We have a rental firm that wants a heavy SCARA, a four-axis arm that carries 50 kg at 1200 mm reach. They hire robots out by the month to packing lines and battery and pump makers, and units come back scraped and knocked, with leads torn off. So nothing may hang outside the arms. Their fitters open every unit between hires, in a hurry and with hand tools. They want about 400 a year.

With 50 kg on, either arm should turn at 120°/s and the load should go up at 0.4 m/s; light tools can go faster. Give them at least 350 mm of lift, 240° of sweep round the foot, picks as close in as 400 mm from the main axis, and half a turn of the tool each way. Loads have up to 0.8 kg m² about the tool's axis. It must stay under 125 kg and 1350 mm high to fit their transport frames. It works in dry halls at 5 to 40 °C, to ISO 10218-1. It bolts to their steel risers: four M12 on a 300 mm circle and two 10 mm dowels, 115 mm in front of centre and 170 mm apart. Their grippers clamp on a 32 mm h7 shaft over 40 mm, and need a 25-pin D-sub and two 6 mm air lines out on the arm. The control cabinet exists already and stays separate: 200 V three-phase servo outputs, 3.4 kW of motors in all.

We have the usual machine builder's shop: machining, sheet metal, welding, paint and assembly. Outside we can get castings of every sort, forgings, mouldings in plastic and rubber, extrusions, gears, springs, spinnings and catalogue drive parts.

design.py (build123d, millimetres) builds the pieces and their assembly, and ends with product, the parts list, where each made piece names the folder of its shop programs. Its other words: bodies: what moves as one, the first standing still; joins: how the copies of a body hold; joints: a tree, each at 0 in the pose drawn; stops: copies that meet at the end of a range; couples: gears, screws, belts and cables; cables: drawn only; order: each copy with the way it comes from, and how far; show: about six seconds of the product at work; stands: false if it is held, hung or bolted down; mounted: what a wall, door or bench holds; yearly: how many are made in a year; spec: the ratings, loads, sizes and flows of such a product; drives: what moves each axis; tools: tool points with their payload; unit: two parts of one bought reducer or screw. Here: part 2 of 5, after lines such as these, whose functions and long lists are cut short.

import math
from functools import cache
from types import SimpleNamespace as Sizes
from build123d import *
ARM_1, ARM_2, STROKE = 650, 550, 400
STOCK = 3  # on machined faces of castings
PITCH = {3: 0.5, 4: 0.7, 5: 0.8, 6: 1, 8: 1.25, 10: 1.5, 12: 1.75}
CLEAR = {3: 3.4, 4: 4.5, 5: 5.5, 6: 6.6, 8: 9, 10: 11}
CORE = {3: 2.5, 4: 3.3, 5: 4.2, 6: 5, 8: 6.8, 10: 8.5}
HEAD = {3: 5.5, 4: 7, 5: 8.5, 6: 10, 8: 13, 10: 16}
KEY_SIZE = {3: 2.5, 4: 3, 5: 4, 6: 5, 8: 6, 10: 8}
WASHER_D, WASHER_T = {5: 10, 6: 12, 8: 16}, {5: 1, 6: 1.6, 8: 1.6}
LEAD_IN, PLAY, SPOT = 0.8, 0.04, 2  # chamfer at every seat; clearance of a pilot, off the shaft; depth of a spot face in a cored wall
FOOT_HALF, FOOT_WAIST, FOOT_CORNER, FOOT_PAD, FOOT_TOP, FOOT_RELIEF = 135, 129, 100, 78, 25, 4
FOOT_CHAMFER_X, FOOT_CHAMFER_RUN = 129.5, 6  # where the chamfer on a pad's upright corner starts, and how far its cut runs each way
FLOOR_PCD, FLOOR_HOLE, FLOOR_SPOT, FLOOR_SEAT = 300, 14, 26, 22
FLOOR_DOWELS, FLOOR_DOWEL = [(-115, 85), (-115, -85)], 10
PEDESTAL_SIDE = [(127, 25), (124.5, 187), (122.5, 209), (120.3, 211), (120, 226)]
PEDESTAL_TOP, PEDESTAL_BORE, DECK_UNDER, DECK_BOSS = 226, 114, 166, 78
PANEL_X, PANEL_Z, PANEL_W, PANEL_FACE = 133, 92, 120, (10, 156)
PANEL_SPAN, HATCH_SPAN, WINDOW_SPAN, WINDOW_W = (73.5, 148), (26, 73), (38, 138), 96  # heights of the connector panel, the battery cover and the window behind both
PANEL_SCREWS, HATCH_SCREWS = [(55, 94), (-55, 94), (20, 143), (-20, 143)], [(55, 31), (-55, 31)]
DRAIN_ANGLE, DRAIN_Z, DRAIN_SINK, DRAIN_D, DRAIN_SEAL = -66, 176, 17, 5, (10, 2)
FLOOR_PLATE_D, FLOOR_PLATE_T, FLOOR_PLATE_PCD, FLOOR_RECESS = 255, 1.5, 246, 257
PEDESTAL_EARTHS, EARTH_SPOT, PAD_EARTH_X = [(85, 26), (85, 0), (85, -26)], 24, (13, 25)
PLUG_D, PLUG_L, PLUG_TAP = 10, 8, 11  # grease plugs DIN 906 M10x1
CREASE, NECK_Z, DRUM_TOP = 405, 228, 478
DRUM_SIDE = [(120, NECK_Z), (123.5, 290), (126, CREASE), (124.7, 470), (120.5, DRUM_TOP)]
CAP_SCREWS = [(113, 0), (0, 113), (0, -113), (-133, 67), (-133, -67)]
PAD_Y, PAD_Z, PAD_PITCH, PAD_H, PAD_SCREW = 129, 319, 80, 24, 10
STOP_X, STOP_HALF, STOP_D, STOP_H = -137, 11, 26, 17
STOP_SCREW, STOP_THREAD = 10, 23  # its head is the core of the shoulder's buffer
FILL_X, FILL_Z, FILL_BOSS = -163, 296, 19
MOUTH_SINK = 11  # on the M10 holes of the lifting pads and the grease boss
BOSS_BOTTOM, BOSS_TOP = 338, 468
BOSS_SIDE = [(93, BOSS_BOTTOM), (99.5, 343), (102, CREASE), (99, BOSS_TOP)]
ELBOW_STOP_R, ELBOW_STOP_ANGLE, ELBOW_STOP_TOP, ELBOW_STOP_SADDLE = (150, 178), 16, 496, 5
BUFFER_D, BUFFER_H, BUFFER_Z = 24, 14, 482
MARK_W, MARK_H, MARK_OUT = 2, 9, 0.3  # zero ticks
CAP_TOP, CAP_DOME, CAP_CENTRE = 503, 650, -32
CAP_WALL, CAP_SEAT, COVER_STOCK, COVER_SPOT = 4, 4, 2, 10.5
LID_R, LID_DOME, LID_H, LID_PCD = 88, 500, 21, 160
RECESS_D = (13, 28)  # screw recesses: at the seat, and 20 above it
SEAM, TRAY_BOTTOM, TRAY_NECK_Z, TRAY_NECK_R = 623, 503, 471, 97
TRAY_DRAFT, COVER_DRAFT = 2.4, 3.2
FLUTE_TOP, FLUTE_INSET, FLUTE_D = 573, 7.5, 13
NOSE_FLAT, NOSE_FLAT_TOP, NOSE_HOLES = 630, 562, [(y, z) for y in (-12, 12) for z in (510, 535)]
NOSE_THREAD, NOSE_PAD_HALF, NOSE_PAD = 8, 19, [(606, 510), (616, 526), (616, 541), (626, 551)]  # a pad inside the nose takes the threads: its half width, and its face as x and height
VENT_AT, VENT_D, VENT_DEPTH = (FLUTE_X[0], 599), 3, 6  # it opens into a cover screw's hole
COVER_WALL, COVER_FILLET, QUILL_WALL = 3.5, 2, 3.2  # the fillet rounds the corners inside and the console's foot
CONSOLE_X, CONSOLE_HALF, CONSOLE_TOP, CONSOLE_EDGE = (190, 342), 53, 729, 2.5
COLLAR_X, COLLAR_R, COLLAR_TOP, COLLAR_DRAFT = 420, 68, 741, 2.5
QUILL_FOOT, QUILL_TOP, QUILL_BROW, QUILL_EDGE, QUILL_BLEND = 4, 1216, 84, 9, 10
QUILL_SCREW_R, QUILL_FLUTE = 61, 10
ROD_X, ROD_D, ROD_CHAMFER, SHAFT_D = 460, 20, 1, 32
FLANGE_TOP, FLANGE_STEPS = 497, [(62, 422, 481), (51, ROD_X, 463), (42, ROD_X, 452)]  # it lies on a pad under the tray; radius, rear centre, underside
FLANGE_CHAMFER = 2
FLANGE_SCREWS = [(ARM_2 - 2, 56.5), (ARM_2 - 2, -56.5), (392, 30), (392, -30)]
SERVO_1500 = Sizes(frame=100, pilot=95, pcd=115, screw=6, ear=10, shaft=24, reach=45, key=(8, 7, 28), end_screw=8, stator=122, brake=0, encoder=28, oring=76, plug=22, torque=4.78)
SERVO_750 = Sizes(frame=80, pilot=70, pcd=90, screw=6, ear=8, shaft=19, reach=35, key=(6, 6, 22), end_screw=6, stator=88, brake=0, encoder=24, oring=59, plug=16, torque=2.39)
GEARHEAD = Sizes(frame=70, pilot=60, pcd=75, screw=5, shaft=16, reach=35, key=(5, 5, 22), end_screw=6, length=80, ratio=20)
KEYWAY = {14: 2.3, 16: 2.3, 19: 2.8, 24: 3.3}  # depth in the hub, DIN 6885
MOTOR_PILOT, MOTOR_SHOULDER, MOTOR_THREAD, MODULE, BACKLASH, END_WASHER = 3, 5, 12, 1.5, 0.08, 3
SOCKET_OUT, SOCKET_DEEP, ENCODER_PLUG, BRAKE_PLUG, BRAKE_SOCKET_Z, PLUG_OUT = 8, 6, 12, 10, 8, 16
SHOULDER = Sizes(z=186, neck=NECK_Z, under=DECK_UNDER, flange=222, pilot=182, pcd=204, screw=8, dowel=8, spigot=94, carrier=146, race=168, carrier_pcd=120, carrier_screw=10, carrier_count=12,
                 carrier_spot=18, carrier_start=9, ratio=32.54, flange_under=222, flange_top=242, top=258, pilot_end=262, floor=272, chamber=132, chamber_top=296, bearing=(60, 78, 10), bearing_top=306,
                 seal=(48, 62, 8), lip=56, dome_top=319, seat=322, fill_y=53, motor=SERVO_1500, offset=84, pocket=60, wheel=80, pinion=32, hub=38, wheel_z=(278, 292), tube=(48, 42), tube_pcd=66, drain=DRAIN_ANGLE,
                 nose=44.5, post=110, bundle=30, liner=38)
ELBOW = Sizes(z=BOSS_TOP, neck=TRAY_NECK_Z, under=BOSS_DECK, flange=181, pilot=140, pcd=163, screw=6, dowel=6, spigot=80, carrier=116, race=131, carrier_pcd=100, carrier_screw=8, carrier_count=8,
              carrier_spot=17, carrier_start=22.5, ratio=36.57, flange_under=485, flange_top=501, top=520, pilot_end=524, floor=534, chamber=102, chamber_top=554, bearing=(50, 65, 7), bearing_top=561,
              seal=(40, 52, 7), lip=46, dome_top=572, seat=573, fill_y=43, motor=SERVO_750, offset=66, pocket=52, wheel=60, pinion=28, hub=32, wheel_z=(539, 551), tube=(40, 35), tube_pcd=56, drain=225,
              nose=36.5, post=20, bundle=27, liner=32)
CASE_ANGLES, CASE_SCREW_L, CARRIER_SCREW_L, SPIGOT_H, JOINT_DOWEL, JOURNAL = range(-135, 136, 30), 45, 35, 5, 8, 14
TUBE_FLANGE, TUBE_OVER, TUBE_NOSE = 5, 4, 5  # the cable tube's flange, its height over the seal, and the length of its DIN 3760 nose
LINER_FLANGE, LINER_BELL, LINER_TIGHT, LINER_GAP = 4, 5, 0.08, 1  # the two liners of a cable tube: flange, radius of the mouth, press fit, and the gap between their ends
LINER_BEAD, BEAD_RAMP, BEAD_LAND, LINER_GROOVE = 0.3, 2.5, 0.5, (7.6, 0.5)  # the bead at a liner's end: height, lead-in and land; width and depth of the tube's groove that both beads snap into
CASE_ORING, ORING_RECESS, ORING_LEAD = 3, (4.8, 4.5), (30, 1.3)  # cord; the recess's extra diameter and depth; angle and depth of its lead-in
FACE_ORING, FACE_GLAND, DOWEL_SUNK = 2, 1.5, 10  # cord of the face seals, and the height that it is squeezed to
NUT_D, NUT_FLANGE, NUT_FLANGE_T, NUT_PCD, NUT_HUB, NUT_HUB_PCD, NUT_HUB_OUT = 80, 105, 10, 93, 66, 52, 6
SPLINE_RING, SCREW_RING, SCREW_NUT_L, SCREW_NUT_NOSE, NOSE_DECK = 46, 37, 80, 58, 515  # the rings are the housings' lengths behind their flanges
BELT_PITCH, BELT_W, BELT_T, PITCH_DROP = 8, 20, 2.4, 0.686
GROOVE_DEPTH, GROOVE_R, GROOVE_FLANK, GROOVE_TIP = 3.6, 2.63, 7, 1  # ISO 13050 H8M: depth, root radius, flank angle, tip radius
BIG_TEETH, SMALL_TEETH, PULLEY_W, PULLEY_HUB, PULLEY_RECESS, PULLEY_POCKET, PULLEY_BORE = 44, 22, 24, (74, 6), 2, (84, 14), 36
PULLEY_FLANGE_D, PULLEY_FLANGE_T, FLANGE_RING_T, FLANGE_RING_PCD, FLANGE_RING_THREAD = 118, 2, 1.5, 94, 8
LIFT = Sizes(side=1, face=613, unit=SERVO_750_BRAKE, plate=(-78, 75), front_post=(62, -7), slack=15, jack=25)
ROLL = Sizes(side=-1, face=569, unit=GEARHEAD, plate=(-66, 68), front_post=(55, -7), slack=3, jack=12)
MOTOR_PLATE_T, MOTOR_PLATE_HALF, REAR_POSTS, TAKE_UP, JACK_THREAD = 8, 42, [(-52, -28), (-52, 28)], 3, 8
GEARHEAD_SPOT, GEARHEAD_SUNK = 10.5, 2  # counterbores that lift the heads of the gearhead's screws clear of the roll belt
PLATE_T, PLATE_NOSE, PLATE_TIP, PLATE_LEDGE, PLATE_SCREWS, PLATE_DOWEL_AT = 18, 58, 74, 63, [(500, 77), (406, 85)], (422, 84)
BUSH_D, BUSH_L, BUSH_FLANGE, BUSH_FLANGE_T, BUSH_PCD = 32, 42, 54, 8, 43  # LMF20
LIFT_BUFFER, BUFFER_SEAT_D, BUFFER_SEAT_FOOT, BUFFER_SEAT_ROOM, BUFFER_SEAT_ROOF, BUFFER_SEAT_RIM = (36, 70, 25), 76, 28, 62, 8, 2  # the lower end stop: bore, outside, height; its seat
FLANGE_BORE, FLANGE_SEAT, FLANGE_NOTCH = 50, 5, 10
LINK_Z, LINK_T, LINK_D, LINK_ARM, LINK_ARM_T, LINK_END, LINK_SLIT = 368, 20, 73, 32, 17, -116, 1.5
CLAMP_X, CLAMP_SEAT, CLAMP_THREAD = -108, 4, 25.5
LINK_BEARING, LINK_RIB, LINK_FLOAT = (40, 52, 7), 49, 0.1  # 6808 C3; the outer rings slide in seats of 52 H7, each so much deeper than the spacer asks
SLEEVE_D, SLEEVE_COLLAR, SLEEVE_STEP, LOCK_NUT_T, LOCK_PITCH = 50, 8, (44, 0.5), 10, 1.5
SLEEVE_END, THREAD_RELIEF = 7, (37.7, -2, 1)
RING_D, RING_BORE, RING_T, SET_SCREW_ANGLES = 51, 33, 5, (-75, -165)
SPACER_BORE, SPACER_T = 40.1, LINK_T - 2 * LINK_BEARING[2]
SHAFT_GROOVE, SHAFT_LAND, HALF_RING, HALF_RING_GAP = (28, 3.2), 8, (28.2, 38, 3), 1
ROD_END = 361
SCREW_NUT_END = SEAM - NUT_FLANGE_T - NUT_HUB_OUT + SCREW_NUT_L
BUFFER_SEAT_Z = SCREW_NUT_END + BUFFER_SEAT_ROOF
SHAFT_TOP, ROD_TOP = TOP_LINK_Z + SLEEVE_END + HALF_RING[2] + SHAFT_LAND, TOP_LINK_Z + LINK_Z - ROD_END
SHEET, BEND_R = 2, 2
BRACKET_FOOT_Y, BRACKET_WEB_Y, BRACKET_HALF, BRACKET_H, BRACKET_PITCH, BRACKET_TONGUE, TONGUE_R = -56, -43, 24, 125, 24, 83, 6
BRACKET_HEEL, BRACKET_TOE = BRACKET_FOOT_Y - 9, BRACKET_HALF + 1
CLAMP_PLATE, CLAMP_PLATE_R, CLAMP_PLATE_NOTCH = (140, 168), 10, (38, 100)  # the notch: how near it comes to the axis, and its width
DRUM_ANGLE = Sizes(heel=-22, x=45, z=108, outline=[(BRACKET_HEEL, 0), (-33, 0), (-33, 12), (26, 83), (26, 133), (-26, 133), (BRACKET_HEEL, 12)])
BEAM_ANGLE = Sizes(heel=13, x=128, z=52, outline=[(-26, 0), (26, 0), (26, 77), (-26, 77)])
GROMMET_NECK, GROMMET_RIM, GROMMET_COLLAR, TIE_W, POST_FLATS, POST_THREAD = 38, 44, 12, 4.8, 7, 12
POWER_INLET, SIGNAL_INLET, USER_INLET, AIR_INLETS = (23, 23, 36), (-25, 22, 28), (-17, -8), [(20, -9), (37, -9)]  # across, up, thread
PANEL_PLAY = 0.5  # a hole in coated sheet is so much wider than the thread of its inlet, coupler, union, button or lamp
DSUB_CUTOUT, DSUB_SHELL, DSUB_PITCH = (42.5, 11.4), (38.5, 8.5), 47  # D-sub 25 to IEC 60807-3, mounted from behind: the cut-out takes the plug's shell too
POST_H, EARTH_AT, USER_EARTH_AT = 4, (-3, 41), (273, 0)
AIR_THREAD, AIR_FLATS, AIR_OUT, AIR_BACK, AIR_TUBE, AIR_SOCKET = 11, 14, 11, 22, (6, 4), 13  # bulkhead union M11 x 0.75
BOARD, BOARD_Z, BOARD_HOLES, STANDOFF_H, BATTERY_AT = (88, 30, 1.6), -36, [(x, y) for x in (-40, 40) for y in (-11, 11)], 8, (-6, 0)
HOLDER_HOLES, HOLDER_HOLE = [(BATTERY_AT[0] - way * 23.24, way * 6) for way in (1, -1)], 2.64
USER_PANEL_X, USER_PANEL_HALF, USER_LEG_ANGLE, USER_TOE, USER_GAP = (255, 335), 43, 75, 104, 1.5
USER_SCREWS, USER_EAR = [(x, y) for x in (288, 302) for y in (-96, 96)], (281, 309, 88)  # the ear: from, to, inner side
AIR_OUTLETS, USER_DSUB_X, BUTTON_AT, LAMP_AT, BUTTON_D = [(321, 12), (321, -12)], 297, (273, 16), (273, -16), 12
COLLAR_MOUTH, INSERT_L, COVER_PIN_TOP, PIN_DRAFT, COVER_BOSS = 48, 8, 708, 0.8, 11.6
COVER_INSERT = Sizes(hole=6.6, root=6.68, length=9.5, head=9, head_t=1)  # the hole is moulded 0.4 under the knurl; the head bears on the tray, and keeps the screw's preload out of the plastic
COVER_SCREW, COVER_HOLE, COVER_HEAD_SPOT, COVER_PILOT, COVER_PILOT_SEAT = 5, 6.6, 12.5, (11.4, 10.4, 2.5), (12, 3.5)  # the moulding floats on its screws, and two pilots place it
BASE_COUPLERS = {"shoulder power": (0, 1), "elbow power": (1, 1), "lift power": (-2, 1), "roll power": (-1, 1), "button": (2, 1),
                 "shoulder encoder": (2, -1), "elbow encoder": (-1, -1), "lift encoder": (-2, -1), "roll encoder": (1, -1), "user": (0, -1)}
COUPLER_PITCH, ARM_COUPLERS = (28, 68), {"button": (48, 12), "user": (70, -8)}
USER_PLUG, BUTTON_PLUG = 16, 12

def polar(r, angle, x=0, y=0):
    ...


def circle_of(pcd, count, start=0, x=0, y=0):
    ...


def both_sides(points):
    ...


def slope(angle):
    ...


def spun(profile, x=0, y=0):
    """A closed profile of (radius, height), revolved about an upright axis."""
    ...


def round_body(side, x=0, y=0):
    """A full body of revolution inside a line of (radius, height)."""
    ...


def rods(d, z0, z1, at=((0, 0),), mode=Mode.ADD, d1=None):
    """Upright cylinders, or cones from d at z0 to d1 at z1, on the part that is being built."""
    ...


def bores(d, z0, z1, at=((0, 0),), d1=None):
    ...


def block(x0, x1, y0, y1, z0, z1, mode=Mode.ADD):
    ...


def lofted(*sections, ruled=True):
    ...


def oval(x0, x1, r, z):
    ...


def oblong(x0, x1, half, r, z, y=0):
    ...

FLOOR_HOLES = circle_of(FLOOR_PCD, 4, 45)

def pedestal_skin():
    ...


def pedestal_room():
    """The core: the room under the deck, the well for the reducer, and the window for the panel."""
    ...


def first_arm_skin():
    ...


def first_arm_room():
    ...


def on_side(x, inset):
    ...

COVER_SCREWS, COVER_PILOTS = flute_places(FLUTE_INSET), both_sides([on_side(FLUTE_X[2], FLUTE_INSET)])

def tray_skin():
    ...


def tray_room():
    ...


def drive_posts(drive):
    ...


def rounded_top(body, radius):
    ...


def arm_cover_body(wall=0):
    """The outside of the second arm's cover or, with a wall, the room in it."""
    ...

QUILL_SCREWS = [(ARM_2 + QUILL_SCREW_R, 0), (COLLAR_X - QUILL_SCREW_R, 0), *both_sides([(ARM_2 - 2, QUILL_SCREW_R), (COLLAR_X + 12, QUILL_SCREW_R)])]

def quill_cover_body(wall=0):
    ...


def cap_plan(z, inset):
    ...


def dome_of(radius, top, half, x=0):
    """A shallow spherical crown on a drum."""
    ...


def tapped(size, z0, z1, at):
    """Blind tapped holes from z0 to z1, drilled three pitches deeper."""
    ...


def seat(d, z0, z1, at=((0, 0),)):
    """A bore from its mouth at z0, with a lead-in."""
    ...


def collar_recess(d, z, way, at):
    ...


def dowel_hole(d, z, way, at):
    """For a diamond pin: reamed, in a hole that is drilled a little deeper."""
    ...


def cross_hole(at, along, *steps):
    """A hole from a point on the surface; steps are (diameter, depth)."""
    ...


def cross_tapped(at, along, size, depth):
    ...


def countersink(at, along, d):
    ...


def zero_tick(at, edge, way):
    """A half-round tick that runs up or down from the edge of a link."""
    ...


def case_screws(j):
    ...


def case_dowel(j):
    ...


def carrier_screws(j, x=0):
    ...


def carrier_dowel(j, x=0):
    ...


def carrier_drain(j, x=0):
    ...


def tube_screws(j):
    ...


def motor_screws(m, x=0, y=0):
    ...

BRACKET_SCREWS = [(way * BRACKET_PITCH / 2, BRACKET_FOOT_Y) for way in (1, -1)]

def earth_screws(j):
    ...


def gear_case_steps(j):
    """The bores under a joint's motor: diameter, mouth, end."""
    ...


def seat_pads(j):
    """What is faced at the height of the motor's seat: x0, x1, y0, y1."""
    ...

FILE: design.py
def cut_gear_case(j):
    steps, motor = gear_case_steps(j), [(-j.offset, 0)]
    for step in (steps.flange, steps.oring, steps.relief, steps.lip):
        bores(*step)
    bores(steps.oring[0] + 2 * ORING_LEAD[1] * slope(ORING_LEAD[0]), j.flange_top, j.flange_top + ORING_LEAD[1], d1=steps.oring[0])
    for step in (steps.pilot, steps.bearing, steps.seal):
        seat(*step)
    for x0, x1, y0, y1 in seat_pads(j):
        extrude(oblong(x0, x1, (y1 - y0) / 2, 10, j.seat, (y0 + y1) / 2), amount=STOCK + 1, mode=Mode.SUBTRACT)
    seat(j.motor.pilot, j.seat, j.seat - MOTOR_PILOT - 0.1, motor)
    bores(j.motor.oring + 2 * FACE_ORING, j.seat - MOTOR_PILOT, j.seat - MOTOR_PILOT - FACE_GLAND, motor)
    tapped(j.motor.screw, j.seat, j.seat - MOTOR_THREAD, motor_screws(j.motor, -j.offset))
    tapped(4, j.seat, j.seat - 9, BRACKET_SCREWS + earth_screws(j))
    bores(PLUG_D, j.seat, j.seat - PLUG_TAP, [(0, j.fill_y)])
    bores(PLUG_D - 1, j.seat, j.chamber_top - 1, [(0, j.fill_y)])
    bores(CLEAR[j.screw], j.flange_top, j.floor + 1, case_screws(j))
    bores(WASHER_D[j.screw] + 1, j.floor - SPOT, j.floor + 14, case_screws(j))
    dowel_hole(j.dowel, j.flange_top, 1, case_dowel(j))


def cut_deck(j, x=0):
    """The face that carries a reducer's carrier."""
    seat(j.spigot, j.z, j.under - 1, [(x, 0)])
    bores(CLEAR[j.carrier_screw], j.under - 1, j.z, carrier_screws(j, x))
    bores(j.carrier_spot, j.under - 2, j.under + SPOT, carrier_screws(j, x))
    dowel_hole(JOINT_DOWEL, j.z, -1, carrier_dowel(j, x))
    bores(DRAIN_SEAL[0] + 2 * DRAIN_SEAL[1], j.z - FACE_GLAND, j.z, [carrier_drain(j, x)])


# ---------------------------------------------------------------- made pieces

PEDESTAL_TICK, DRUM_TICK = ((0, -PEDESTAL_SIDE[-1][0] - MARK_OUT), PEDESTAL_TOP, -1), ((0, DRUM_SIDE[0][0] + MARK_OUT), NECK_Z, 1)
BOSS_TICK, TRAY_TICK = ((ARM_1, BOSS_SIDE[-1][0] + MARK_OUT), BOSS_TOP, -1), ((0, TRAY_NECK_R + MARK_OUT), TRAY_NECK_Z, 1)
FLOOR_PLATE_SCREWS = circle_of(FLOOR_PLATE_PCD, 4)
DRAIN_AT, DRAIN_WAY = (*polar(PEDESTAL_SIDE[1][0] + 0.4, DRAIN_ANGLE), DRAIN_Z), (*polar(-1, DRAIN_ANGLE), 0)
DRAIN_DEPTH, DRAIN_TAP = PEDESTAL_SIDE[1][0] - SHOULDER.carrier_pcd / 2 + 4, PLUG_TAP + 3


def foot_chamfers(out=0):
    """The lines of the chamfers on the pads' eight upright corners, or lines so far outside them."""
    line = [(FOOT_CHAMFER_X + out * math.sqrt(2) + run, FOOT_PAD + run) for run in (-FOOT_CHAMFER_RUN, FOOT_CHAMFER_RUN)]
    return [[Vector(x, way * y).rotate(Axis.Z, turn) for x, y in line] for way in (1, -1) for turn in range(0, 360, 90)]


def make_pedestal():
    with BuildPart() as pedestal:
        add(pedestal_skin())
        add(pedestal_room(), mode=Mode.SUBTRACT)
        block(-150, 150, -150, 150, 0, PEDESTAL_TOP, Mode.INTERSECT)
        block(-150, 150, -FOOT_PAD, FOOT_PAD, 0, FOOT_RELIEF, Mode.SUBTRACT)
        block(-FOOT_PAD, FOOT_PAD, -150, 150, 0, FOOT_RELIEF, Mode.SUBTRACT)
        with BuildSketch():
            for inner, outer in zip(foot_chamfers(), foot_chamfers(FOOT_CHAMFER_RUN)):
                Polygon(*inner, *outer[::-1], align=None)
        extrude(amount=FOOT_RELIEF, dir=(0, 0, 1), mode=Mode.SUBTRACT)
        bores(FLOOR_RECESS, 0, FOOT_RELIEF)
        tapped(4, FOOT_RELIEF, FOOT_RELIEF + 9, FLOOR_PLATE_SCREWS)
        bores(FLOOR_HOLE, 0, FOOT_TOP, FLOOR_HOLES)  # for M12
        bores(FLOOR_SPOT, FLOOR_SEAT, FOOT_TOP, FLOOR_HOLES)
        bores(FLOOR_DOWEL, 0, FOOT_TOP + 3, FLOOR_DOWELS)
        bores(2 * DECK_BOSS + 12, SHOULDER.z, SHOULDER.z + STOCK + 1)
        cut_deck(SHOULDER)
        bores(EARTH_SPOT, DECK_UNDER - 2, DECK_UNDER + SPOT, PEDESTAL_EARTHS)
        tapped(4, DECK_UNDER + SPOT, DECK_UNDER + SPOT + 9, PEDESTAL_EARTHS)
        bores(DRAIN_D, DRAIN_Z - 4, SHOULDER.z, [carrier_drain(SHOULDER)])
        cross_hole(DRAIN_AT, DRAIN_WAY, (PLUG_D, DRAIN_TAP), (PLUG_D - 1, DRAIN_TAP + 3), (DRAIN_D, DRAIN_DEPTH))
        countersink(DRAIN_AT, DRAIN_WAY, DRAIN_SINK)
        block(PANEL_X, 150, -70, 70, *PANEL_FACE, Mode.SUBTRACT)
        for y, z in PANEL_SCREWS + HATCH_SCREWS:
            cross_tapped((PANEL_X, y, z), (-1, 0, 0), 4, 9)
        zero_tick(*PEDESTAL_TICK)
    return pedestal.part


def floor_plate_outline():
    with BuildSketch() as outline:
        Circle(FLOOR_PLATE_D / 2)
        with Locations(*FLOOR_PLATE_SCREWS):
            Circle(CLEAR[4] / 2, mode=Mode.SUBTRACT)
    return outline.sketch


def make_floor_plate():
    """It shuts the backs of the inlets off from below."""
    with BuildPart() as plate:
        extrude(floor_plate_outline(), amount=FLOOR_PLATE_T)
    return plate.part


LID_SCREWS = circle_of(LID_PCD, 4, 0, ARM_1)
PAD_HOLES = [((x, way * PAD_Y, PAD_Z), (0, -way, 0)) for x in (-PAD_PITCH / 2, PAD_PITCH / 2) for way in (1, -1)]
BUFFER_SEATS = [((*polar(sum(ELBOW_STOP_R) / 2, 180 + way * ELBOW_STOP_ANGLE, ARM_1), BUFFER_Z), (*polar(1, 180 + way * (ELBOW_STOP_ANGLE - 90)), 0)) for way in (1, -1)]
FILL_DEPTH = -FILL_X - SHOULDER.offset - SHOULDER.pocket / 2 + 3


def make_first_arm():
    with BuildPart() as arm:
        add(first_arm_skin())
        add(first_arm_room(), mode=Mode.SUBTRACT)
        block(-170, 130, -130, 130, DRUM_TOP, DRUM_TOP + STOCK, Mode.SUBTRACT)
        block(-170, 130, -130, 130, NECK_Z - STOCK, NECK_Z, Mode.SUBTRACT)
        bores(210, BOSS_TOP, BOSS_TOP + STOCK, [(ARM_1, 0)])
        bores(210, BOSS_BOTTOM - STOCK, BOSS_BOTTOM, [(ARM_1, 0)])
        cut_gear_case(SHOULDER)
        cut_deck(ELBOW, ARM_1)
        bores(PLUG_D, ELBOW.under - 1, ELBOW.z, [carrier_drain(ELBOW, ARM_1)])
        tapped(5, DRUM_TOP, DRUM_TOP - 11, CAP_SCREWS)
        tapped(5, BOSS_BOTTOM, BOSS_BOTTOM + 10, LID_SCREWS)
        tapped(STOP_SCREW, NECK_Z, NECK_Z + STOP_THREAD, [(STOP_X, 0)])
        for at, along in PAD_HOLES:  # for lifting brackets
            cross_tapped(at, along, PAD_SCREW, 15)
            countersink(at, along, MOUTH_SINK)
        for at, along in BUFFER_SEATS:
            cross_tapped(at, along, 6, 14)
        cross_hole((FILL_X, 0, FILL_Z), (1, 0, 0), (PLUG_D, PLUG_TAP), (PLUG_D - 1, FILL_DEPTH))
        countersink((FILL_X, 0, FILL_Z), (1, 0, 0), MOUTH_SINK)
        zero_tick(*DRUM_TICK)
        zero_tick(*BOSS_TICK)
    return arm.part


NUT_SCREWS, BUSH_SCREWS, PLATE_DOWELS = circle_of(NUT_PCD, 6, 0, ARM_2), circle_of(BUSH_PCD, 4, 45, ROD_X), both_sides([PLATE_DOWEL_AT])
BUFFER_SEAT_SCREWS = circle_of(NUT_PCD, 3, 30)
VENT_HOLE = ((*on_side(VENT_AT[0], (SEAM - VENT_AT[1]) * slope(TRAY_DRAFT)), VENT_AT[1]), (0, -1, 0))


def nose_deck_outline(z):
    return oval(FLANGE_STEPS[0][1] + 5, ARM_2, NUT_FLANGE / 2 + 2, z)


def flange_face_outline(z):
    return oval(FLANGE_STEPS[0][1], ARM_2, FLANGE_STEPS[0][0] + 4, z)


def make_tray():
    with BuildPart() as tray:
        add(tray_skin())
        add(tray_room(), mode=Mode.SUBTRACT)
        block(-140, 650, -140, 140, TRAY_NECK_Z, SEAM, Mode.INTERSECT)
        extrude(flange_face_outline(FLANGE_TOP), amount=-2 * STOCK, mode=Mode.SUBTRACT)
        extrude(nose_deck_outline(NOSE_DECK), amount=STOCK + 1, mode=Mode.SUBTRACT)
        cut_gear_case(ELBOW)
        seat(NUT_D, NOSE_DECK, FLANGE_TOP, [(ARM_2, 0)])
        seat(BUSH_D, NOSE_DECK, FLANGE_TOP, [(ROD_X, 0)])
        bores(6, FLANGE_TOP, NOSE_DECK, NUT_SCREWS)
        bores(5, FLANGE_TOP, NOSE_DECK + STOCK, BUSH_SCREWS + FLANGE_SCREWS)
        bores(COVER_HOLE, FLUTE_TOP - 2, SEAM, COVER_SCREWS)
        bores(COVER_HEAD_SPOT, FLUTE_TOP - 3, FLUTE_TOP, COVER_SCREWS)
        bores(COVER_PILOT_SEAT[0], SEAM - COVER_PILOT_SEAT[1], SEAM, COVER_PILOTS)
        tapped(5, SEAM, SEAM - 12, USER_SCREWS)
        tapped(6, SEAM, SEAM - 15, both_sides(PLATE_SCREWS))
        bores(6, SEAM - 12, SEAM, PLATE_DOWELS)
        bores(5.8, SEAM - 15, SEAM, PLATE_DOWELS)
        collar_recess(6, SEAM, -1, PLATE_DOWELS[1])
        for drive in (LIFT, ROLL):
            top = drive.face - MOTOR_PLATE_T
            bores(22, top, top + STOCK + 1, drive_posts(drive))
            tapped(6, top, top - 14, drive_posts(drive))
        block(NOSE_FLAT, 650, -40, 40, TRAY_BOTTOM, NOSE_FLAT_TOP, Mode.SUBTRACT)  # for a camera bracket
        for y, z in NOSE_HOLES:
            cross_tapped((NOSE_FLAT, y, z), (-1, 0, 0), 4, NOSE_THREAD)
        cross_hole(*VENT_HOLE, (VENT_D, VENT_DEPTH))
        zero_tick(*TRAY_TICK)
    return tray.part


def recesses(at, z, wall=0):
    """The screw recesses of cap and lid or, with a wall, the bosses round them."""
    low, (small, wide) = z - 12 * bool(wall), RECESS_D
    return [round_body([(small / 2 + wall - 0.5 * bool(wall), low), *[(small / 2 + wall, z)] * bool(wall), (wide / 2 + wall, z + 20), (wide / 2 + wall + 0.5, z + 30)], x, y) for x, y in at]


def notches(at, z, centre):
    """Each recess opens out through the rim."""
    turn = lambda x, y: math.degrees(math.atan2(y, x - centre * (x < -100)))
    return [lofted(oval(0, 16, RECESS_D[0] / 2, z), oval(0, 16, RECESS_D[1] / 2 + 2, z + 26)).moved(Pos(x, y) * Rot(0, 0, turn(x, y))) for x, y in at]


def cast_cover(outer, inner, screws, centre):
    """A domed cover on z = 0, with stock under its rim, and the hollow in it."""
    with BuildPart() as hollow:
        add(inner)
        add(recesses(screws, CAP_SEAT, CAP_WALL + 1), mode=Mode.SUBTRACT)
    with BuildPart() as cover:
        add(rounded_top(outer, 2.5))
        add(notches(screws, CAP_SEAT + 0.5, centre), mode=Mode.SUBTRACT)
        add(hollow.part, mode=Mode.SUBTRACT)
    return Sizes(casting=cover.part, hollow=hollow.part)


@cache
def cap_casting():
    shell = lambda wall, low: lofted(cap_plan(low, 1.5 * wall + low / 12), cap_plan(32, 1.5 * wall + 32 / 12)) & dome_of(CAP_DOME - wall, CAP_TOP - DRUM_TOP - wall, 170, CAP_CENTRE)
    return cast_cover(shell(0, -COVER_STOCK), shell(CAP_WALL, -4), CAP_SCREWS, CAP_CENTRE)


@cache
def lid_casting():
    def shell(wall, low):
        rim, radius = LID_R - 1.5 * wall, LID_DOME - wall
        with BuildPart() as body:
            with BuildSketch(Plane.XZ):
                with BuildLine():
                    crown = CenterArc((0, LID_H - LID_DOME), radius, 90, -math.degrees(math.asin((rim - 1.5) / radius)))
                    Polyline(crown @ 1, (rim - low / 8, low), (0, low), crown @ 0)
                make_face()
            revolve(axis=Axis.Z)
        return body.part.rotate(Axis.Z, 45)

    return cast_cover(shell(0, -COVER_STOCK), shell(CAP_WALL, -4), circle_of(LID_PCD, 4), 0)


def finished_cover(casting, screws):
    with BuildPart() as cover:
        add(casting)
        block(-170, 170, -170, 170, -5, 0, Mode.SUBTRACT)
        bores(CLEAR[5], 0, CAP_SEAT + 2, screws)
        bores(COVER_SPOT, CAP_SEAT, CAP_SEAT + 3, screws)
    return cover.part


def make_shoulder_cap():
    return finished_cover(cap_casting().casting, CAP_SCREWS)


def make_elbow_lid():
    return finished_cover(lid_casting().casting, circle_of(LID_PCD, 4))


@cache
def arm_cover_room():
    """The room under the cover, less its bosses; each boss is cored up to the roof, and recessed for its insert's head."""
    r, foot, seat_end = COVER_INSERT.hole / 2, COVER_BOSS / 2, SEAM + COVER_INSERT.length
    pin = round_body([(r, SEAM - 4), (r, seat_end), (r - (COVER_PIN_TOP - seat_end) * slope(PIN_DRAFT), COVER_PIN_TOP)])
    boss = round_body([(foot, SEAM - 3), (foot + 0.9, 725), (foot + 3.4, 770)]) - pin
    with BuildPart() as room:
        add(arm_cover_body(COVER_WALL))
        with Locations(*COVER_SCREWS):
            add(boss, mode=Mode.SUBTRACT)
        rods(2 * r, SEAM - 2, seat_end, COVER_SCREWS)
        rods(COVER_INSERT.head + 0.3, SEAM - 2, SEAM + COVER_INSERT.head_t, [at for at in COVER_SCREWS if at not in COVER_PILOTS], d1=COVER_INSERT.head + 0.1)
        bores(9.6, COLLAR_TOP - INSERT_L - 4, COLLAR_TOP, QUILL_SCREWS, d1=10.2)
    return room.part


@cache
def arm_cover_openings():
    with BuildPart() as openings:
        add(lofted(*[oval(COLLAR_X, ARM_2, COLLAR_MOUTH + d, z) for z, d in ((COLLAR_TOP - 6, 0), (COLLAR_TOP + 2, 0.5))]))
        add(lofted(*[oblong(USER_PANEL_X[0] - d, USER_PANEL_X[1] + d, USER_PANEL_HALF + 1 + d, 2, z) for z, d in ((CONSOLE_TOP - 6, USER_GAP), (CONSOLE_TOP + 1, USER_GAP + 0.4))]))
        rods(5, COLLAR_TOP - INSERT_L - 1.5, COLLAR_TOP + 1, QUILL_SCREWS)
    return openings.part


def arm_cover_pilots():
    root, tip, high = COVER_PILOT
    with BuildPart() as pilots:
        rods(root, SEAM, SEAM - high, COVER_PILOTS, d1=tip)
        bores(COVER_INSERT.hole, SEAM, SEAM - high, COVER_PILOTS)
    return pilots.part


def make_arm_cover():
    with BuildPart() as cover:
        add(arm_cover_body())
        add(arm_cover_room(), mode=Mode.SUBTRACT)
        add(arm_cover_openings(), mode=Mode.SUBTRACT)
        add(arm_cover_pilots())
    return cover.part


def quill_flutes(d, z0):
    turn = lambda x, y: math.degrees(math.atan2(y, x - min(max(x, COLLAR_X), ARM_2)))
    return [lofted(oval(0, 12, d / 2 - 0.5, z0), oval(0, 12, d / 2 + 0.1, 800)).moved(Pos(x, y) * Rot(0, 0, turn(x, y))) for x, y in QUILL_SCREWS]


@cache
def quill_cover_outside():
    with BuildPart() as outside:
        add(quill_cover_body())
        add(quill_flutes(QUILL_FLUTE, COLLAR_TOP + QUILL_FOOT), mode=Mode.SUBTRACT)
        add(lofted(oval(COLLAR_X, ARM_2, COLLAR_R, COLLAR_TOP), oval(COLLAR_X, ARM_2, COLLAR_R - 0.2, COLLAR_TOP + QUILL_FOOT)))
        bores(CLEAR[4], COLLAR_TOP, COLLAR_TOP + QUILL_FOOT, QUILL_SCREWS)
    return outside.part


@cache
def quill_cover_room():
    with BuildPart() as room:
        add(quill_cover_body(QUILL_WALL))
        add(quill_flutes(QUILL_FLUTE + 2 * QUILL_WALL - 0.6, COLLAR_TOP - 3), mode=Mode.SUBTRACT)
    return room.part


def make_quill_cover():
    with BuildPart() as cover:
        add(quill_cover_outside())
        add(quill_cover_room(), mode=Mode.SUBTRACT)
    return cover.part


NUT_BOTTOM, BUSH_BOTTOM = NOSE_DECK - SPLINE_RING, NOSE_DECK + BUSH_FLANGE_T - BUSH_L


def make_nose_flange():
    with BuildPart() as flange:
        top = FLANGE_TOP
        for r, rear, under in FLANGE_STEPS:
            extrude(oval(rear, ARM_2, r, under), amount=top - under)
            if top < FLANGE_TOP:
                chamfer(flange.edges().group_by(Axis.Z)[0], FLANGE_CHAMFER)
            top = under
        seat(NUT_D, FLANGE_TOP, NUT_BOTTOM - 1, [(ARM_2, 0)])
        seat(FLANGE_BORE, top, NUT_BOTTOM, [(ARM_2, 0)])
        seat(BUSH_D, FLANGE_TOP, BUSH_BOTTOM - 1, [(ROD_X, 0)])
        bores(ROD_D + 2, top, FLANGE_TOP, [(ROD_X, 0)])
        bores(CLEAR[5], top, FLANGE_TOP, FLANGE_SCREWS)
        bores(FLANGE_NOTCH, FLANGE_STEPS[0][2], FLANGE_TOP - FLANGE_SEAT, FLANGE_SCREWS)
        for x, y in FLANGE_SCREWS[:2]:
            block(x - FLANGE_NOTCH / 2, x + FLANGE_NOTCH / 2, y, 1.2 * y, FLANGE_STEPS[0][2], FLANGE_TOP - FLANGE_SEAT, Mode.SUBTRACT)
    return flange.part


def nut_plate_outline():
    (front_x, front_y), (rear_x, rear_y) = PLATE_SCREWS
    side = [(rear_x - 10, rear_y + 8), (PLATE_DOWEL_AT[0] + 10, rear_y + 6), (ROD_X - 12, 68), (ROD_X + 16, 68), (front_x - 8, front_y + 8), (front_x + 12, front_y + 7), polar(PLATE_NOSE, 55, ARM_2)]
    with BuildSketch(Plane.XY.offset(SEAM)) as outline:
        with BuildLine():
            Polyline(*[(x, -y) for x, y in side[::-1]], *side)
            ThreePointArc(side[-1], (ARM_2 + PLATE_TIP, 0), (side[-1][0], -side[-1][1]))
        make_face()
        fillet([v for v in outline.vertices() if v.X < ARM_2], 9)
    return outline.sketch


def make_nut_plate():
    """It is screwed to four ears of the tray, and its tip lies on a ledge in the nose."""
    top = SEAM + PLATE_T
    with BuildPart() as plate:
        extrude(nut_plate_outline(), amount=PLATE_T, dir=(0, 0, 1))
        seat(NUT_D, SEAM, top, [(ARM_2, 0)])
        seat(BUSH_D, top, SEAM, [(ROD_X, 0)])
        bores(6, SEAM, top, NUT_SCREWS + PLATE_DOWELS)
        bores(5, SEAM, top, BUSH_SCREWS + [(ARM_2 + x, y) for x, y in BUFFER_SEAT_SCREWS])
        bores(CLEAR[6], SEAM, top, both_sides(PLATE_SCREWS))
    return plate.part

def buffer_seat_profile():
    low, rim, bore, room, hole, cup = SEAM + PLATE_T, BUFFER_SEAT_D / 2, NUT_D / 2, BUFFER_SEAT_ROOM / 2, LIFT_BUFFER[0] / 2, LIFT_BUFFER[1] / 2 + 0.1
    foot, top, ring_end, nut_end = low + BUFFER_SEAT_FOOT, BUFFER_SEAT_Z + BUFFER_SEAT_RIM, SEAM + SCREW_RING + 1, SCREW_NUT_END + 1
    return Sizes(outside=[(rim, top), (rim, foot), (NUT_FLANGE / 2, foot), (NUT_FLANGE / 2, low)],
                 inside=[(bore + LEAD_IN, low), (bore, low + LEAD_IN), (bore, ring_end), (room, ring_end), (room, nut_end), (hole, nut_end), (hole, BUFFER_SEAT_Z), (cup, BUFFER_SEAT_Z), (cup, top)])


def make_buffer_seat():
    """It stands on the nut plate, centred on the screw nut's housing, and carries the lower end stop clear of the turning nut."""
    profile = buffer_seat_profile()
    with BuildPart() as hood:
        add(spun(profile.outside + profile.inside))
        bores(CLEAR[5], SEAM + PLATE_T, SEAM + PLATE_T + BUFFER_SEAT_FOOT, BUFFER_SEAT_SCREWS)
    return hood.part


def motor_plate_outline(drive):
    with BuildSketch() as outline:
        with Locations((sum(drive.plate) / 2, 0)):
            RectangleRounded(drive.plate[1] - drive.plate[0], 2 * MOTOR_PLATE_HALF, 6)
    return outline.sketch


def motor_slots(drive):
    """The slots' middles, and their travel."""
    return [(x + (TAKE_UP - drive.slack) / 2, drive.side * y) for x, y in (*REAR_POSTS, drive.front_post)], TAKE_UP + drive.slack


def jack_holes(drive):
    return [((drive.plate[0], drive.side * y, -MOTOR_PLATE_T / 2), (1, 0, 0)) for _, y in REAR_POSTS]


def motor_plate(drive, screw_hole):
    """Two tension screws bear on the screws in the rear slots and draw the drive back: 150 N a strand for the lift, 950 N for the roll, over half the pull at peak torque."""
    slots, travel = motor_slots(drive)
    with BuildPart() as plate:
        extrude(motor_plate_outline(drive), amount=-MOTOR_PLATE_T)
        with BuildSketch():
            with Locations(*slots):
                SlotCenterToCenter(travel, CLEAR[6])
        extrude(amount=-MOTOR_PLATE_T, mode=Mode.SUBTRACT)
        seat(drive.unit.pilot, 0, -MOTOR_PLATE_T)
        bores(screw_hole, -MOTOR_PLATE_T, 0, motor_screws(drive.unit))
        for at, along in jack_holes(drive):
            cross_hole(at, along, (4, JACK_THREAD + 1))
    return plate.part


def make_lift_motor_plate():
    return motor_plate(LIFT, LIFT.unit.screw)


def make_roll_motor_plate():
    with BuildPart() as plate:
        add(motor_plate(ROLL, CLEAR[GEARHEAD.screw]))
        bores(GEARHEAD_SPOT, -MOTOR_PLATE_T, GEARHEAD_SUNK - MOTOR_PLATE_T, motor_screws(GEARHEAD))
    return plate.part


def gear_outline(teeth, z):
    """Involute teeth, 20 degrees, one of them on +x."""
    pitch_r = MODULE * teeth / 2
    base_r, root_r, tip_r = pitch_r * math.cos(math.radians(20)), pitch_r - 1.25 * MODULE, pitch_r + MODULE
    involute = lambda r: math.degrees(math.tan(a := math.acos(min(base_r / r, 1))) - a)
    half = lambda r: 90 / teeth - math.degrees(BACKLASH / 2 / pitch_r) + involute(pitch_r) - involute(r)
    start = max(base_r, root_r)
    flank, edges = [start, (start + tip_r) / 2, tip_r], []
    for k in range(teeth):
        at = 360 * k / teeth
        up, down = [polar(r, at - half(r)) for r in flank], [polar(r, at + half(r)) for r in flank[::-1]]
        roots = [polar(root_r, at + half(root_r)), polar(root_r, at + 360 / teeth - half(root_r))]
        edges += [Edge.make_three_point_arc(*up), Edge.make_line(up[-1], down[0]), Edge.make_three_point_arc(*down), Edge.make_line(*roots)]
        if start > root_r:
            edges += [Edge.make_line(polar(root_r, at - half(root_r)), up[0]), Edge.make_line(down[-1], roots[0])]
    return Face(Wire(edges)).moved(Pos(0, 0, z))


def keyed_bore(m, z0, z1):
    seat(m.shaft, z0, z1)
    block(0, m.shaft / 2 + KEYWAY[m.shaft], -m.key[0] / 2, m.key[0] / 2, z0, z1, Mode.SUBTRACT)


def pinion_heights(j):
    """Lower end, top of the teeth and upper end, from the motor's flange."""
    return -j.motor.reach - 1, j.wheel_z[1] + 2 - j.seat, -MOTOR_SHOULDER


def pinion(j):
    low, teeth_top, top = pinion_heights(j)
    with BuildPart() as gear:
        extrude(gear_outline(j.pinion, low), amount=teeth_top - low, dir=(0, 0, 1))
        rods(j.hub, teeth_top, top)
        keyed_bore(j.motor, top, low)
    return gear.part


def make_shoulder_pinion():
    return pinion(SHOULDER)


def make_elbow_pinion():
    return pinion(ELBOW)


def tube_top(j):
    return gear_case_steps(j).seal[2] + TUBE_OVER


def tube_bottom(j):
    return j.z - SPIGOT_H - TUBE_FLANGE


def tube_groove(j):
    """Diameter, lower and upper edge."""
    (wide, deep), middle = LINER_GROOVE, (tube_bottom(j) + tube_top(j)) / 2
    return j.tube[1] + 2 * deep, middle - wide / 2, middle + wide / 2


def tube_profile(j):
    """The tube is so short that the reducer's pilot centres the link before the seal's lip comes to its nose."""
    outer, inner, low, top = (j.tube[0] - PLAY) / 2, j.tube[1] / 2, tube_bottom(j), tube_top(j)
    rim = j.tube_pcd / 2 + 6
    return Sizes(outside=[(j.nose / 2, top), (outer, top - TUBE_NOSE), (outer, low + TUBE_FLANGE), (rim, low + TUBE_FLANGE), (rim, low)], inside=[(inner + LEAD_IN, low), (inner, low + LEAD_IN), (inner, top - 0.3), (inner + 0.3, top)])


def cable_tube(j):
    profile = tube_profile(j)
    with BuildPart() as tube:
        add(spun(profile.outside + profile.inside))
        bores(*tube_groove(j))
        bores(CLEAR[4], tube_bottom(j), tube_bottom(j) + TUBE_FLANGE, tube_screws(j))
    return tube.part


def make_shoulder_tube():
    return cable_tube(SHOULDER)


def make_elbow_tube():
    return cable_tube(ELBOW)


def liner_profile(j):
    r, bore, low = (j.tube[1] + LINER_TIGHT) / 2, j.liner / 2, (tube_bottom(j) - tube_top(j) + LINER_GAP) / 2
    rim, bead, crest = bore + LINER_BELL + 1, r + LINER_BEAD, low + BEAD_RAMP + BEAD_LAND
    return Sizes(outside=[(r - 0.4, low), (bead, low + BEAD_RAMP), (bead, crest), (r, crest), (r, 0), (rim, 0), (rim, LINER_FLANGE)],
                 inside=[(bore + LINER_BELL, LINER_FLANGE), (bore, LINER_FLANGE - LINER_BELL), (bore, low + 1.5), (bore + 0.4, low)])


def tube_liner(j):
    """One is pressed into each end of a cable tube, so that the harness touches no steel; its flange bears on z = 0, and its bead keeps it in when the acetal has shrunk or crept."""
    profile = liner_profile(j)
    with BuildPart() as liner:
        with BuildSketch(Plane.XZ):
            with BuildLine():
                Polyline(*profile.inside[1:], *profile.outside, profile.inside[0])
                RadiusArc(*profile.inside[:2], -LINER_BELL)
            make_face()
        revolve(axis=Axis.Z)
    return liner.part


def make_shoulder_liner():
    return tube_liner(SHOULDER)


def make_elbow_liner():
    return tube_liner(ELBOW)


def pulley_radius(teeth):
    return teeth * BELT_PITCH / (2 * math.pi) - PITCH_DROP


def pulley_outline(teeth, z):
    """HTD 8M grooves: a round root, flared flanks and rounded tips."""
    rim, root = pulley_radius(teeth), polar(GROOVE_R, 90 + GROOVE_FLANK)
    mouth = polar(GROOVE_DEPTH, GROOVE_FLANK, *root)
    with BuildSketch() as groove:
        with BuildLine():
            ThreePointArc(root, (-GROOVE_R, 0), (root[0], -root[1]))
            Polyline((root[0], -root[1]), (mouth[0], -mouth[1]), mouth, root)
        make_face()
    with BuildSketch(Plane.XY.offset(z)) as outline:
        Circle(rim)
        with PolarLocations(rim - GROOVE_DEPTH + GROOVE_R, teeth):
            add(groove.sketch, mode=Mode.SUBTRACT)
        fillet([v for v in outline.vertices() if math.hypot(v.X, v.Y) > rim - 0.01], GROOVE_TIP)
    return outline.sketch


PULLEY_UNDER, PULLEY_TEETH = -PULLEY_RECESS, (PULLEY_HUB[1] - PULLEY_RECESS, PULLEY_HUB[1] - PULLEY_RECESS + PULLEY_W)
PULLEY_WEB, HUB_SCREWS, FLANGE_RING_SCREWS = PULLEY_TEETH[1] - PULLEY_POCKET[1], circle_of(NUT_HUB_PCD, 6, 30), circle_of(FLANGE_RING_PCD, 4)


def make_nut_pulley():
    """Its recess centres on the hub of a rotary nut, whose face lies on z = 0. One flange is turned on, and the other is screwed on."""
    low, top = PULLEY_TEETH
    with BuildPart() as pulley:
        extrude(pulley_outline(BIG_TEETH, low), amount=PULLEY_W, dir=(0, 0, 1))
        rods(PULLEY_FLANGE_D, low - PULLEY_FLANGE_T, low)
        rods(PULLEY_HUB[0], PULLEY_UNDER, low)
        seat(NUT_HUB, PULLEY_UNDER, 0)
        bores(PULLEY_POCKET[0], PULLEY_WEB, top)
        bores(PULLEY_BORE, 0, PULLEY_WEB)
        bores(CLEAR[5], 0, PULLEY_WEB, HUB_SCREWS)
        tapped(3, top, top - FLANGE_RING_THREAD, FLANGE_RING_SCREWS)
    return pulley.part


def pulley_flange_outline():
    with BuildSketch() as outline:
        Circle(PULLEY_FLANGE_D / 2)
        Circle(PULLEY_POCKET[0] / 2, mode=Mode.SUBTRACT)
        with Locations(*FLANGE_RING_SCREWS):
            Circle(CLEAR[3] / 2, mode=Mode.SUBTRACT)
    return outline.sketch


def make_pulley_flange():
    with BuildPart() as flange:
        extrude(pulley_flange_outline(), amount=FLANGE_RING_T)
    return flange.part


def link_outline():
    with BuildSketch() as outline:
        Circle(LINK_D / 2)
        with Locations((LINK_END / 2, 0)):
            RectangleRounded(-LINK_END, LINK_ARM, 3)
        fillet([v for v in outline.vertices() if -LINK_D / 2 < v.X < -20 and abs(abs(v.Y) - LINK_ARM / 2) < 0.1], 10)
    return outline.sketch


LINK_ROD, LINK_STEP, LINK_STEP_X = (ROD_X - ARM_2, 0), (LINK_T - LINK_ARM_T) / 2, -42


def make_link():
    """It rides on the shaft on two bearings, and its slit end is clamped on the guide rod."""
    with BuildPart() as link:
        extrude(link_outline(), amount=LINK_T)
        for face, way in ((0, 1), (LINK_T, -1)):
            block(LINK_END, LINK_STEP_X, -LINK_D, LINK_D, face, face + way * LINK_STEP, Mode.SUBTRACT)
            seat(LINK_BEARING[1], face, face + way * (LINK_BEARING[2] + LINK_FLOAT))
        bores(LINK_RIB, 0, LINK_T)
        seat(ROD_D, LINK_T - LINK_STEP, 0, [LINK_ROD])
        block(LINK_END, LINK_ROD[0], -LINK_SLIT / 2, LINK_SLIT / 2, 0, LINK_T, Mode.SUBTRACT)
        cross_hole((CLAMP_X, -LINK_ARM / 2, LINK_T / 2), (0, 1, 0), (HEAD[5] + 1, CLAMP_SEAT), (CLEAR[5], LINK_ARM / 2), (5, CLAMP_THREAD), (CORE[5], CLAMP_THREAD + 3 * PITCH[5]))
    return link.part


SLEEVE_TOP, SET_SCREW_Z = LINK_T + SLEEVE_COLLAR, LINK_T + (SLEEVE_COLLAR + SLEEVE_STEP[1]) / 2


def sleeve_profile(collar):
    r, step, rim, bore = LINK_BEARING[0] / 2, SLEEVE_STEP[0] / 2, collar / 2, SHAFT_D / 2
    return Sizes(outside=[(r - 1, -SLEEVE_END), (r, 1 - SLEEVE_END), (r, LINK_T), (step, LINK_T), (step, LINK_T + SLEEVE_STEP[1]), (rim, LINK_T + SLEEVE_STEP[1]), (rim, SLEEVE_TOP)],
                 inside=[(bore + 0.5, SLEEVE_TOP), (bore, SLEEVE_TOP - 0.5), (bore, 0.5 - SLEEVE_END), (bore + 0.5, -SLEEVE_END)])


SET_SCREW_HOLES = [((*polar(SLEEVE_D / 2, angle), SET_SCREW_Z), (*polar(-1, angle), 0)) for angle in SET_SCREW_ANGLES]


def shaft_sleeve(collar):
    """The thread's relief reaches under the bearing, so that the lock nut draws the rings up."""
    profile, (relief, *relief_span) = sleeve_profile(collar), THREAD_RELIEF
    with BuildPart() as sleeve:
        add(spun(profile.outside + profile.inside))
        add(make_ring(relief, SLEEVE_D, *relief_span), mode=Mode.SUBTRACT)
        for at, along in SET_SCREW_HOLES:
            cross_hole(at, along, (4, (SLEEVE_D - SHAFT_D) / 2 + 1))
            if collar > SLEEVE_D:
                cross_hole(Vector(at) - Vector(along) * (collar - SLEEVE_D) / 2, along, (CLEAR[4], (collar - SLEEVE_D) / 2))
    return sleeve.part


def make_link_sleeve():
    return shaft_sleeve(SLEEVE_D)


def make_top_sleeve():
    """Its collar is as wide as the buffer that it lands on."""
    return shaft_sleeve(LIFT_BUFFER[1])


def half_ring_outline():
    bore, outside, _ = HALF_RING
    with BuildSketch() as outline:
        Circle(outside / 2)
        Circle(bore / 2, mode=Mode.SUBTRACT)
        split(bisect_by=Plane.YZ.offset(HALF_RING_GAP / 2))
    return outline.sketch


def make_half_ring():
    """A pair lies in a groove of the shaft behind each sleeve, and takes the blow of an end stop in shear."""
    with BuildPart() as ring:
        extrude(half_ring_outline(), amount=HALF_RING[2])
    return ring.part


LOCK_PIN_HOLES, LOCK_PIN, LOCK_THREAD, LOCK_CORE = circle_of(45.5, 2), (2.5, 4), 8, 38.4


def make_lock_nut():
    """M40 x 1.5, turned with a face spanner. Its plain end reaches over the half rings, and keeps them in their groove."""
    with BuildPart() as nut:
        rods(SLEEVE_D, -LOCK_NUT_T, -SLEEVE_STEP[1])
        rods(SLEEVE_STEP[0], -SLEEVE_STEP[1], 0)
        bores(LOCK_CORE, -LOCK_NUT_T, 0)
        bores(LINK_BEARING[0], -LOCK_THREAD, 0)
        bores(LOCK_PIN[0], -LOCK_NUT_T, LOCK_PIN[1] - LOCK_NUT_T, LOCK_PIN_HOLES)
    return nut.part


def make_link_spacer():
    """It stands between the inner rings, so that the lock nut draws up on steel and not through the balls."""
    with BuildPart() as spacer:
        rods(SLEEVE_STEP[0], 0, SPACER_T)
        bores(SPACER_BORE, 0, SPACER_T)
    return spacer.part


def make_buffer_ring():
    with BuildPart() as ring:
        rods(RING_D, 0, RING_T)
        bores(RING_BORE, 0, RING_T)
    return ring.part


def make_guide_rod():
    with BuildPart() as rod:
        rods(ROD_D, ROD_END, ROD_TOP)
        chamfer(rod.edges().filter_by(GeomType.CIRCLE), ROD_CHAMFER)
    return rod.part


def dsub_cutout(x, y):
    """The jack posts' holes run into the opening, since the webs between would burn away."""
    with Locations((x, y)):
        RectangleRounded(*DSUB_CUTOUT, 2, mode=Mode.SUBTRACT)
        SlotCenterToCenter(DSUB_PITCH, CLEAR[3], mode=Mode.SUBTRACT)


def on_panel(points):
    return [(y, z - PANEL_Z) for y, z in points]


BOARD_STANDOFFS = [(x, BOARD_Z + y) for x, y in BOARD_HOLES]


def pierce(d, at):
    with Locations(*at):
        Circle(d / 2, mode=Mode.SUBTRACT)


def panel_blank(span, screws):
    """Seen from outside: x across, y up."""
    with Locations((0, sum(span) / 2 - PANEL_Z)):
        RectangleRounded(PANEL_W, span[1] - span[0], 4)
    pierce(CLEAR[4], on_panel(screws))


def rear_panel_outline():
    with BuildSketch() as outline:
        panel_blank(PANEL_SPAN, PANEL_SCREWS)
        for x, y, d in (POWER_INLET, SIGNAL_INLET):
            pierce(d + PANEL_PLAY, [(x, y)])
        pierce(CLEAR[4], [EARTH_AT])
        pierce(AIR_THREAD + PANEL_PLAY, AIR_INLETS)
        dsub_cutout(*USER_INLET)
    return outline.sketch


def make_rear_panel():
    with BuildPart() as panel:
        extrude(rear_panel_outline(), amount=SHEET)
    return panel.part


def battery_cover_outline():
    with BuildSketch() as outline:
        panel_blank(HATCH_SPAN, HATCH_SCREWS)
        pierce(4.2, BOARD_STANDOFFS)
    return outline.sketch


def make_battery_cover():
    """It comes off with the battery board on its back, while the connector panel stays shut and plugged in."""
    with BuildPart() as cover:
        extrude(battery_cover_outline(), amount=SHEET)
    return cover.part


USER_H = CONSOLE_TOP - SEAM
USER_HEEL = USER_PANEL_HALF + USER_H / slope(USER_LEG_ANGLE)


def user_panel_outline(spread=0):
    """The panel from above or, with its feet spread by so much, in the flat. Its x lies across the arm, and its y points back from the tool."""
    (rear, front), heel, toe = USER_PANEL_X, USER_HEEL + 2 * SHEET + spread, USER_TOE + spread
    side = [(heel, -rear), (toe, -USER_EAR[0]), (toe, -USER_EAR[1]), (heel, -front)]
    across = lambda points: [(y, -x) for x, y in points]
    with BuildSketch() as outline:
        Polygon(*side[::-1], *[(-x, y) for x, y in side], align=None)
        fillet([v for v in outline.vertices() if abs(v.X) > heel + 1], 4)
        pierce(CLEAR[5], across([(x, y + math.copysign(spread, y)) for x, y in USER_SCREWS]))
        pierce(CLEAR[4], across([USER_EARTH_AT]))
        pierce(AIR_THREAD + PANEL_PLAY, across(AIR_OUTLETS))
        pierce(BUTTON_D + PANEL_PLAY, across([BUTTON_AT, LAMP_AT]))
        dsub_cutout(0, -USER_DSUB_X)
    return outline.sketch


def make_user_panel():
    """A hat that stands on the tray and looks out through the cover, so that no lead ties the cover down."""
    upper = [(USER_PANEL_HALF, SHEET), (USER_HEEL, SHEET - USER_H), (USER_TOE + SHEET, SHEET - USER_H)]
    lower = [(x - SHEET * slope(USER_LEG_ANGLE / 2), z - SHEET) for x, z in upper]
    side = upper + lower[::-1]
    with BuildPart() as panel:
        with BuildSketch(Plane.XZ.offset(USER_PANEL_X[0])) as section:
            Polygon(*side[::-1], *[(-x, z) for x, z in side], align=None)
            for corners, r in (((upper[0], lower[1]), BEND_R + SHEET), ((lower[0], upper[1]), BEND_R)):
                fillet([v for v in section.vertices() if min(math.dist((abs(v.X), v.Y), c) for c in corners) < 0.01], r)
        extrude(amount=USER_PANEL_X[1] - USER_PANEL_X[0])
        extrude(user_panel_outline(), amount=USER_H + 1, both=True, mode=Mode.INTERSECT)
    return panel.part


def plug_size(lead):
    sizes = {"shoulder power": SERVO_1500.plug, "user": USER_PLUG, "button": BUTTON_PLUG}
    return sizes.get(lead, SERVO_750.plug if "power" in lead else ENCODER_PLUG)


def coupler_hole(lead):
    return plug_size(lead) + PANEL_PLAY


def base_coupler(lead):
    column, row = BASE_COUPLERS[lead]
    return (column * COUPLER_PITCH[0], row * COUPLER_PITCH[1])


def round_bends(section, outer, inner):
    for corners, r in ((outer, BEND_R + SHEET), (inner, BEND_R)):
        fillet([v for v in section.vertices() if min(math.dist((v.X, v.Y), c) for c in corners) < 0.01], r)


def make_cable_bracket():
    """A Z whose foot stands beside the elbow's cable tube and whose top holds the harness over it; its tongue carries the couplers of the user panel's leads."""
    web, under = BRACKET_WEB_Y, BRACKET_H - SHEET
    with BuildPart() as bracket:
        with BuildSketch(Plane.YZ) as section:
            Polygon((BRACKET_HEEL, 0), (web + SHEET, 0), (web + SHEET, under), (BRACKET_TOE, under), (BRACKET_TOE, BRACKET_H), (web, BRACKET_H), (web, SHEET), (BRACKET_HEEL, SHEET), align=None)
            round_bends(section, ((web + SHEET, 0), (web, BRACKET_H)), ((web, SHEET), (web + SHEET, under)))
        extrude(amount=BRACKET_HALF, both=True)
        extrude(oblong(0, BRACKET_TONGUE, BRACKET_TOE, TONGUE_R, under), amount=SHEET)
        bores(CLEAR[4], 0, SHEET, BRACKET_SCREWS)
        bores(GROMMET_NECK, under, BRACKET_H)
        for lead, at in ARM_COUPLERS.items():
            bores(coupler_hole(lead), under, BRACKET_H, [at])
    return bracket.part


BEAM_ANGLE_SCREWS = [(x, y) for x, y in tube_screws(ELBOW) if x > 0]
DRUM_ANGLE_HOLES, BEAM_ANGLE_HOLES = [(CLEAR[4], BRACKET_SCREWS)], [(CLEAR[4], BEAM_ANGLE_SCREWS), (GROMMET_RIM, [(0, 0)])]


def angle_bracket(angle, holes):
    """Its foot lies on z = 0, and its flange holds the harness beyond the bend, so that the twist spreads over that too."""
    x, top = angle.x, max(z for _, z in angle.outline)
    with BuildPart() as bracket:
        with BuildSketch(Plane.XZ) as section:
            Polygon((angle.heel, 0), (x + SHEET, 0), (x + SHEET, top), (x, top), (x, SHEET), (angle.heel, SHEET), align=None)
            round_bends(section, [(x + SHEET, 0)], [(x, SHEET)])
        extrude(amount=top, both=True)
        with BuildSketch(Plane.YZ):
            Polygon(*angle.outline, align=None)
        extrude(amount=x + SHEET, both=True, mode=Mode.INTERSECT)
        cross_hole((x, 0, angle.z), (1, 0, 0), (GROMMET_NECK, SHEET))
        for d, at in holes:
            bores(d, 0, SHEET, at)
    return bracket.part


def make_drum_bracket():
    return angle_bracket(DRUM_ANGLE, DRUM_ANGLE_HOLES)


def make_beam_bracket():
    """It hangs on two posts under the elbow's cable tube, and reaches back into the beam."""
    return angle_bracket(BEAM_ANGLE, BEAM_ANGLE_HOLES)


def clamp_plate_outline():
    near, wide = CLAMP_PLATE_NOTCH
    with BuildSketch() as outline:
        Rectangle(*CLAMP_PLATE)
        with Locations((near + wide / 2, 0)):
            Rectangle(wide, wide, mode=Mode.SUBTRACT)
        fillet(outline.vertices(), CLAMP_PLATE_R)
        pierce(GROMMET_NECK, [(0, 0)])
        pierce(CLEAR[4], tube_screws(SHOULDER))
        for lead in BASE_COUPLERS:
            pierce(coupler_hole(lead), [base_coupler(lead)])
    return outline.sketch


def make_clamp_plate():
    """It hangs on four posts under the shoulder's cable tube, and holds the harness and its couplers; a hand reaches under it through the notch."""
    with BuildPart() as plate:
        extrude(clamp_plate_outline(), amount=SHEET)
    return plate.part


def make_battery_board():
    with BuildPart() as board:
        with BuildSketch():
            Rectangle(*BOARD[:2])
            with Locations(*BOARD_HOLES):
                Circle(3.2 / 2, mode=Mode.SUBTRACT)
            with Locations(*HOLDER_HOLES):
                Circle(HOLDER_HOLE / 2, mode=Mode.SUBTRACT)
        extrude(amount=BOARD[2])
    return board.part


# ---------------------------------------------------------------- bought parts


def hex_socket(key, top, depth):
    with BuildPart() as socket:
        with BuildSketch(Plane.XY.offset(top)):
            RegularPolygon(key / 2, 6, major_radius=False)
        extrude(amount=-depth)
    return socket.part


@cache
def make_cap_screw(size, length):
    head = HEAD[size] / 2
    with BuildPart() as screw:
        add(round_body([(size / 2 - 0.4, -length), (size / 2, 0.4 - length), (size / 2, 0), (head, 0), (head, 0.9 * size), (head - 0.1 * size, size)]))
        add(hex_socket(KEY_SIZE[size], size, 0.55 * size), mode=Mode.SUBTRACT)
    return screw.part


@cache
def make_button_screw(size, length):
    head, high = 0.95 * size, 0.55 * size
    with BuildPart() as screw:
        add(round_body([(size / 2 - 0.4, -length), (size / 2, 0.4 - length), (size / 2, 0), (head, 0), (head, 0.15 * high), (0.75 * head, 0.65 * high), (0.42 * head, high)]))
        add(hex_socket(0.6 * size, high, 0.7 * high), mode=Mode.SUBTRACT)
    return screw.part


def make_set_screw(size, length):
    with BuildPart() as screw:
        add(round_body([(size / 2 - 0.7, -length), (size / 2, 0.7 - length), (size / 2, 0)]))
        add(hex_socket(size / 2, 0, size / 2), mode=Mode.SUBTRACT)
    return screw.part
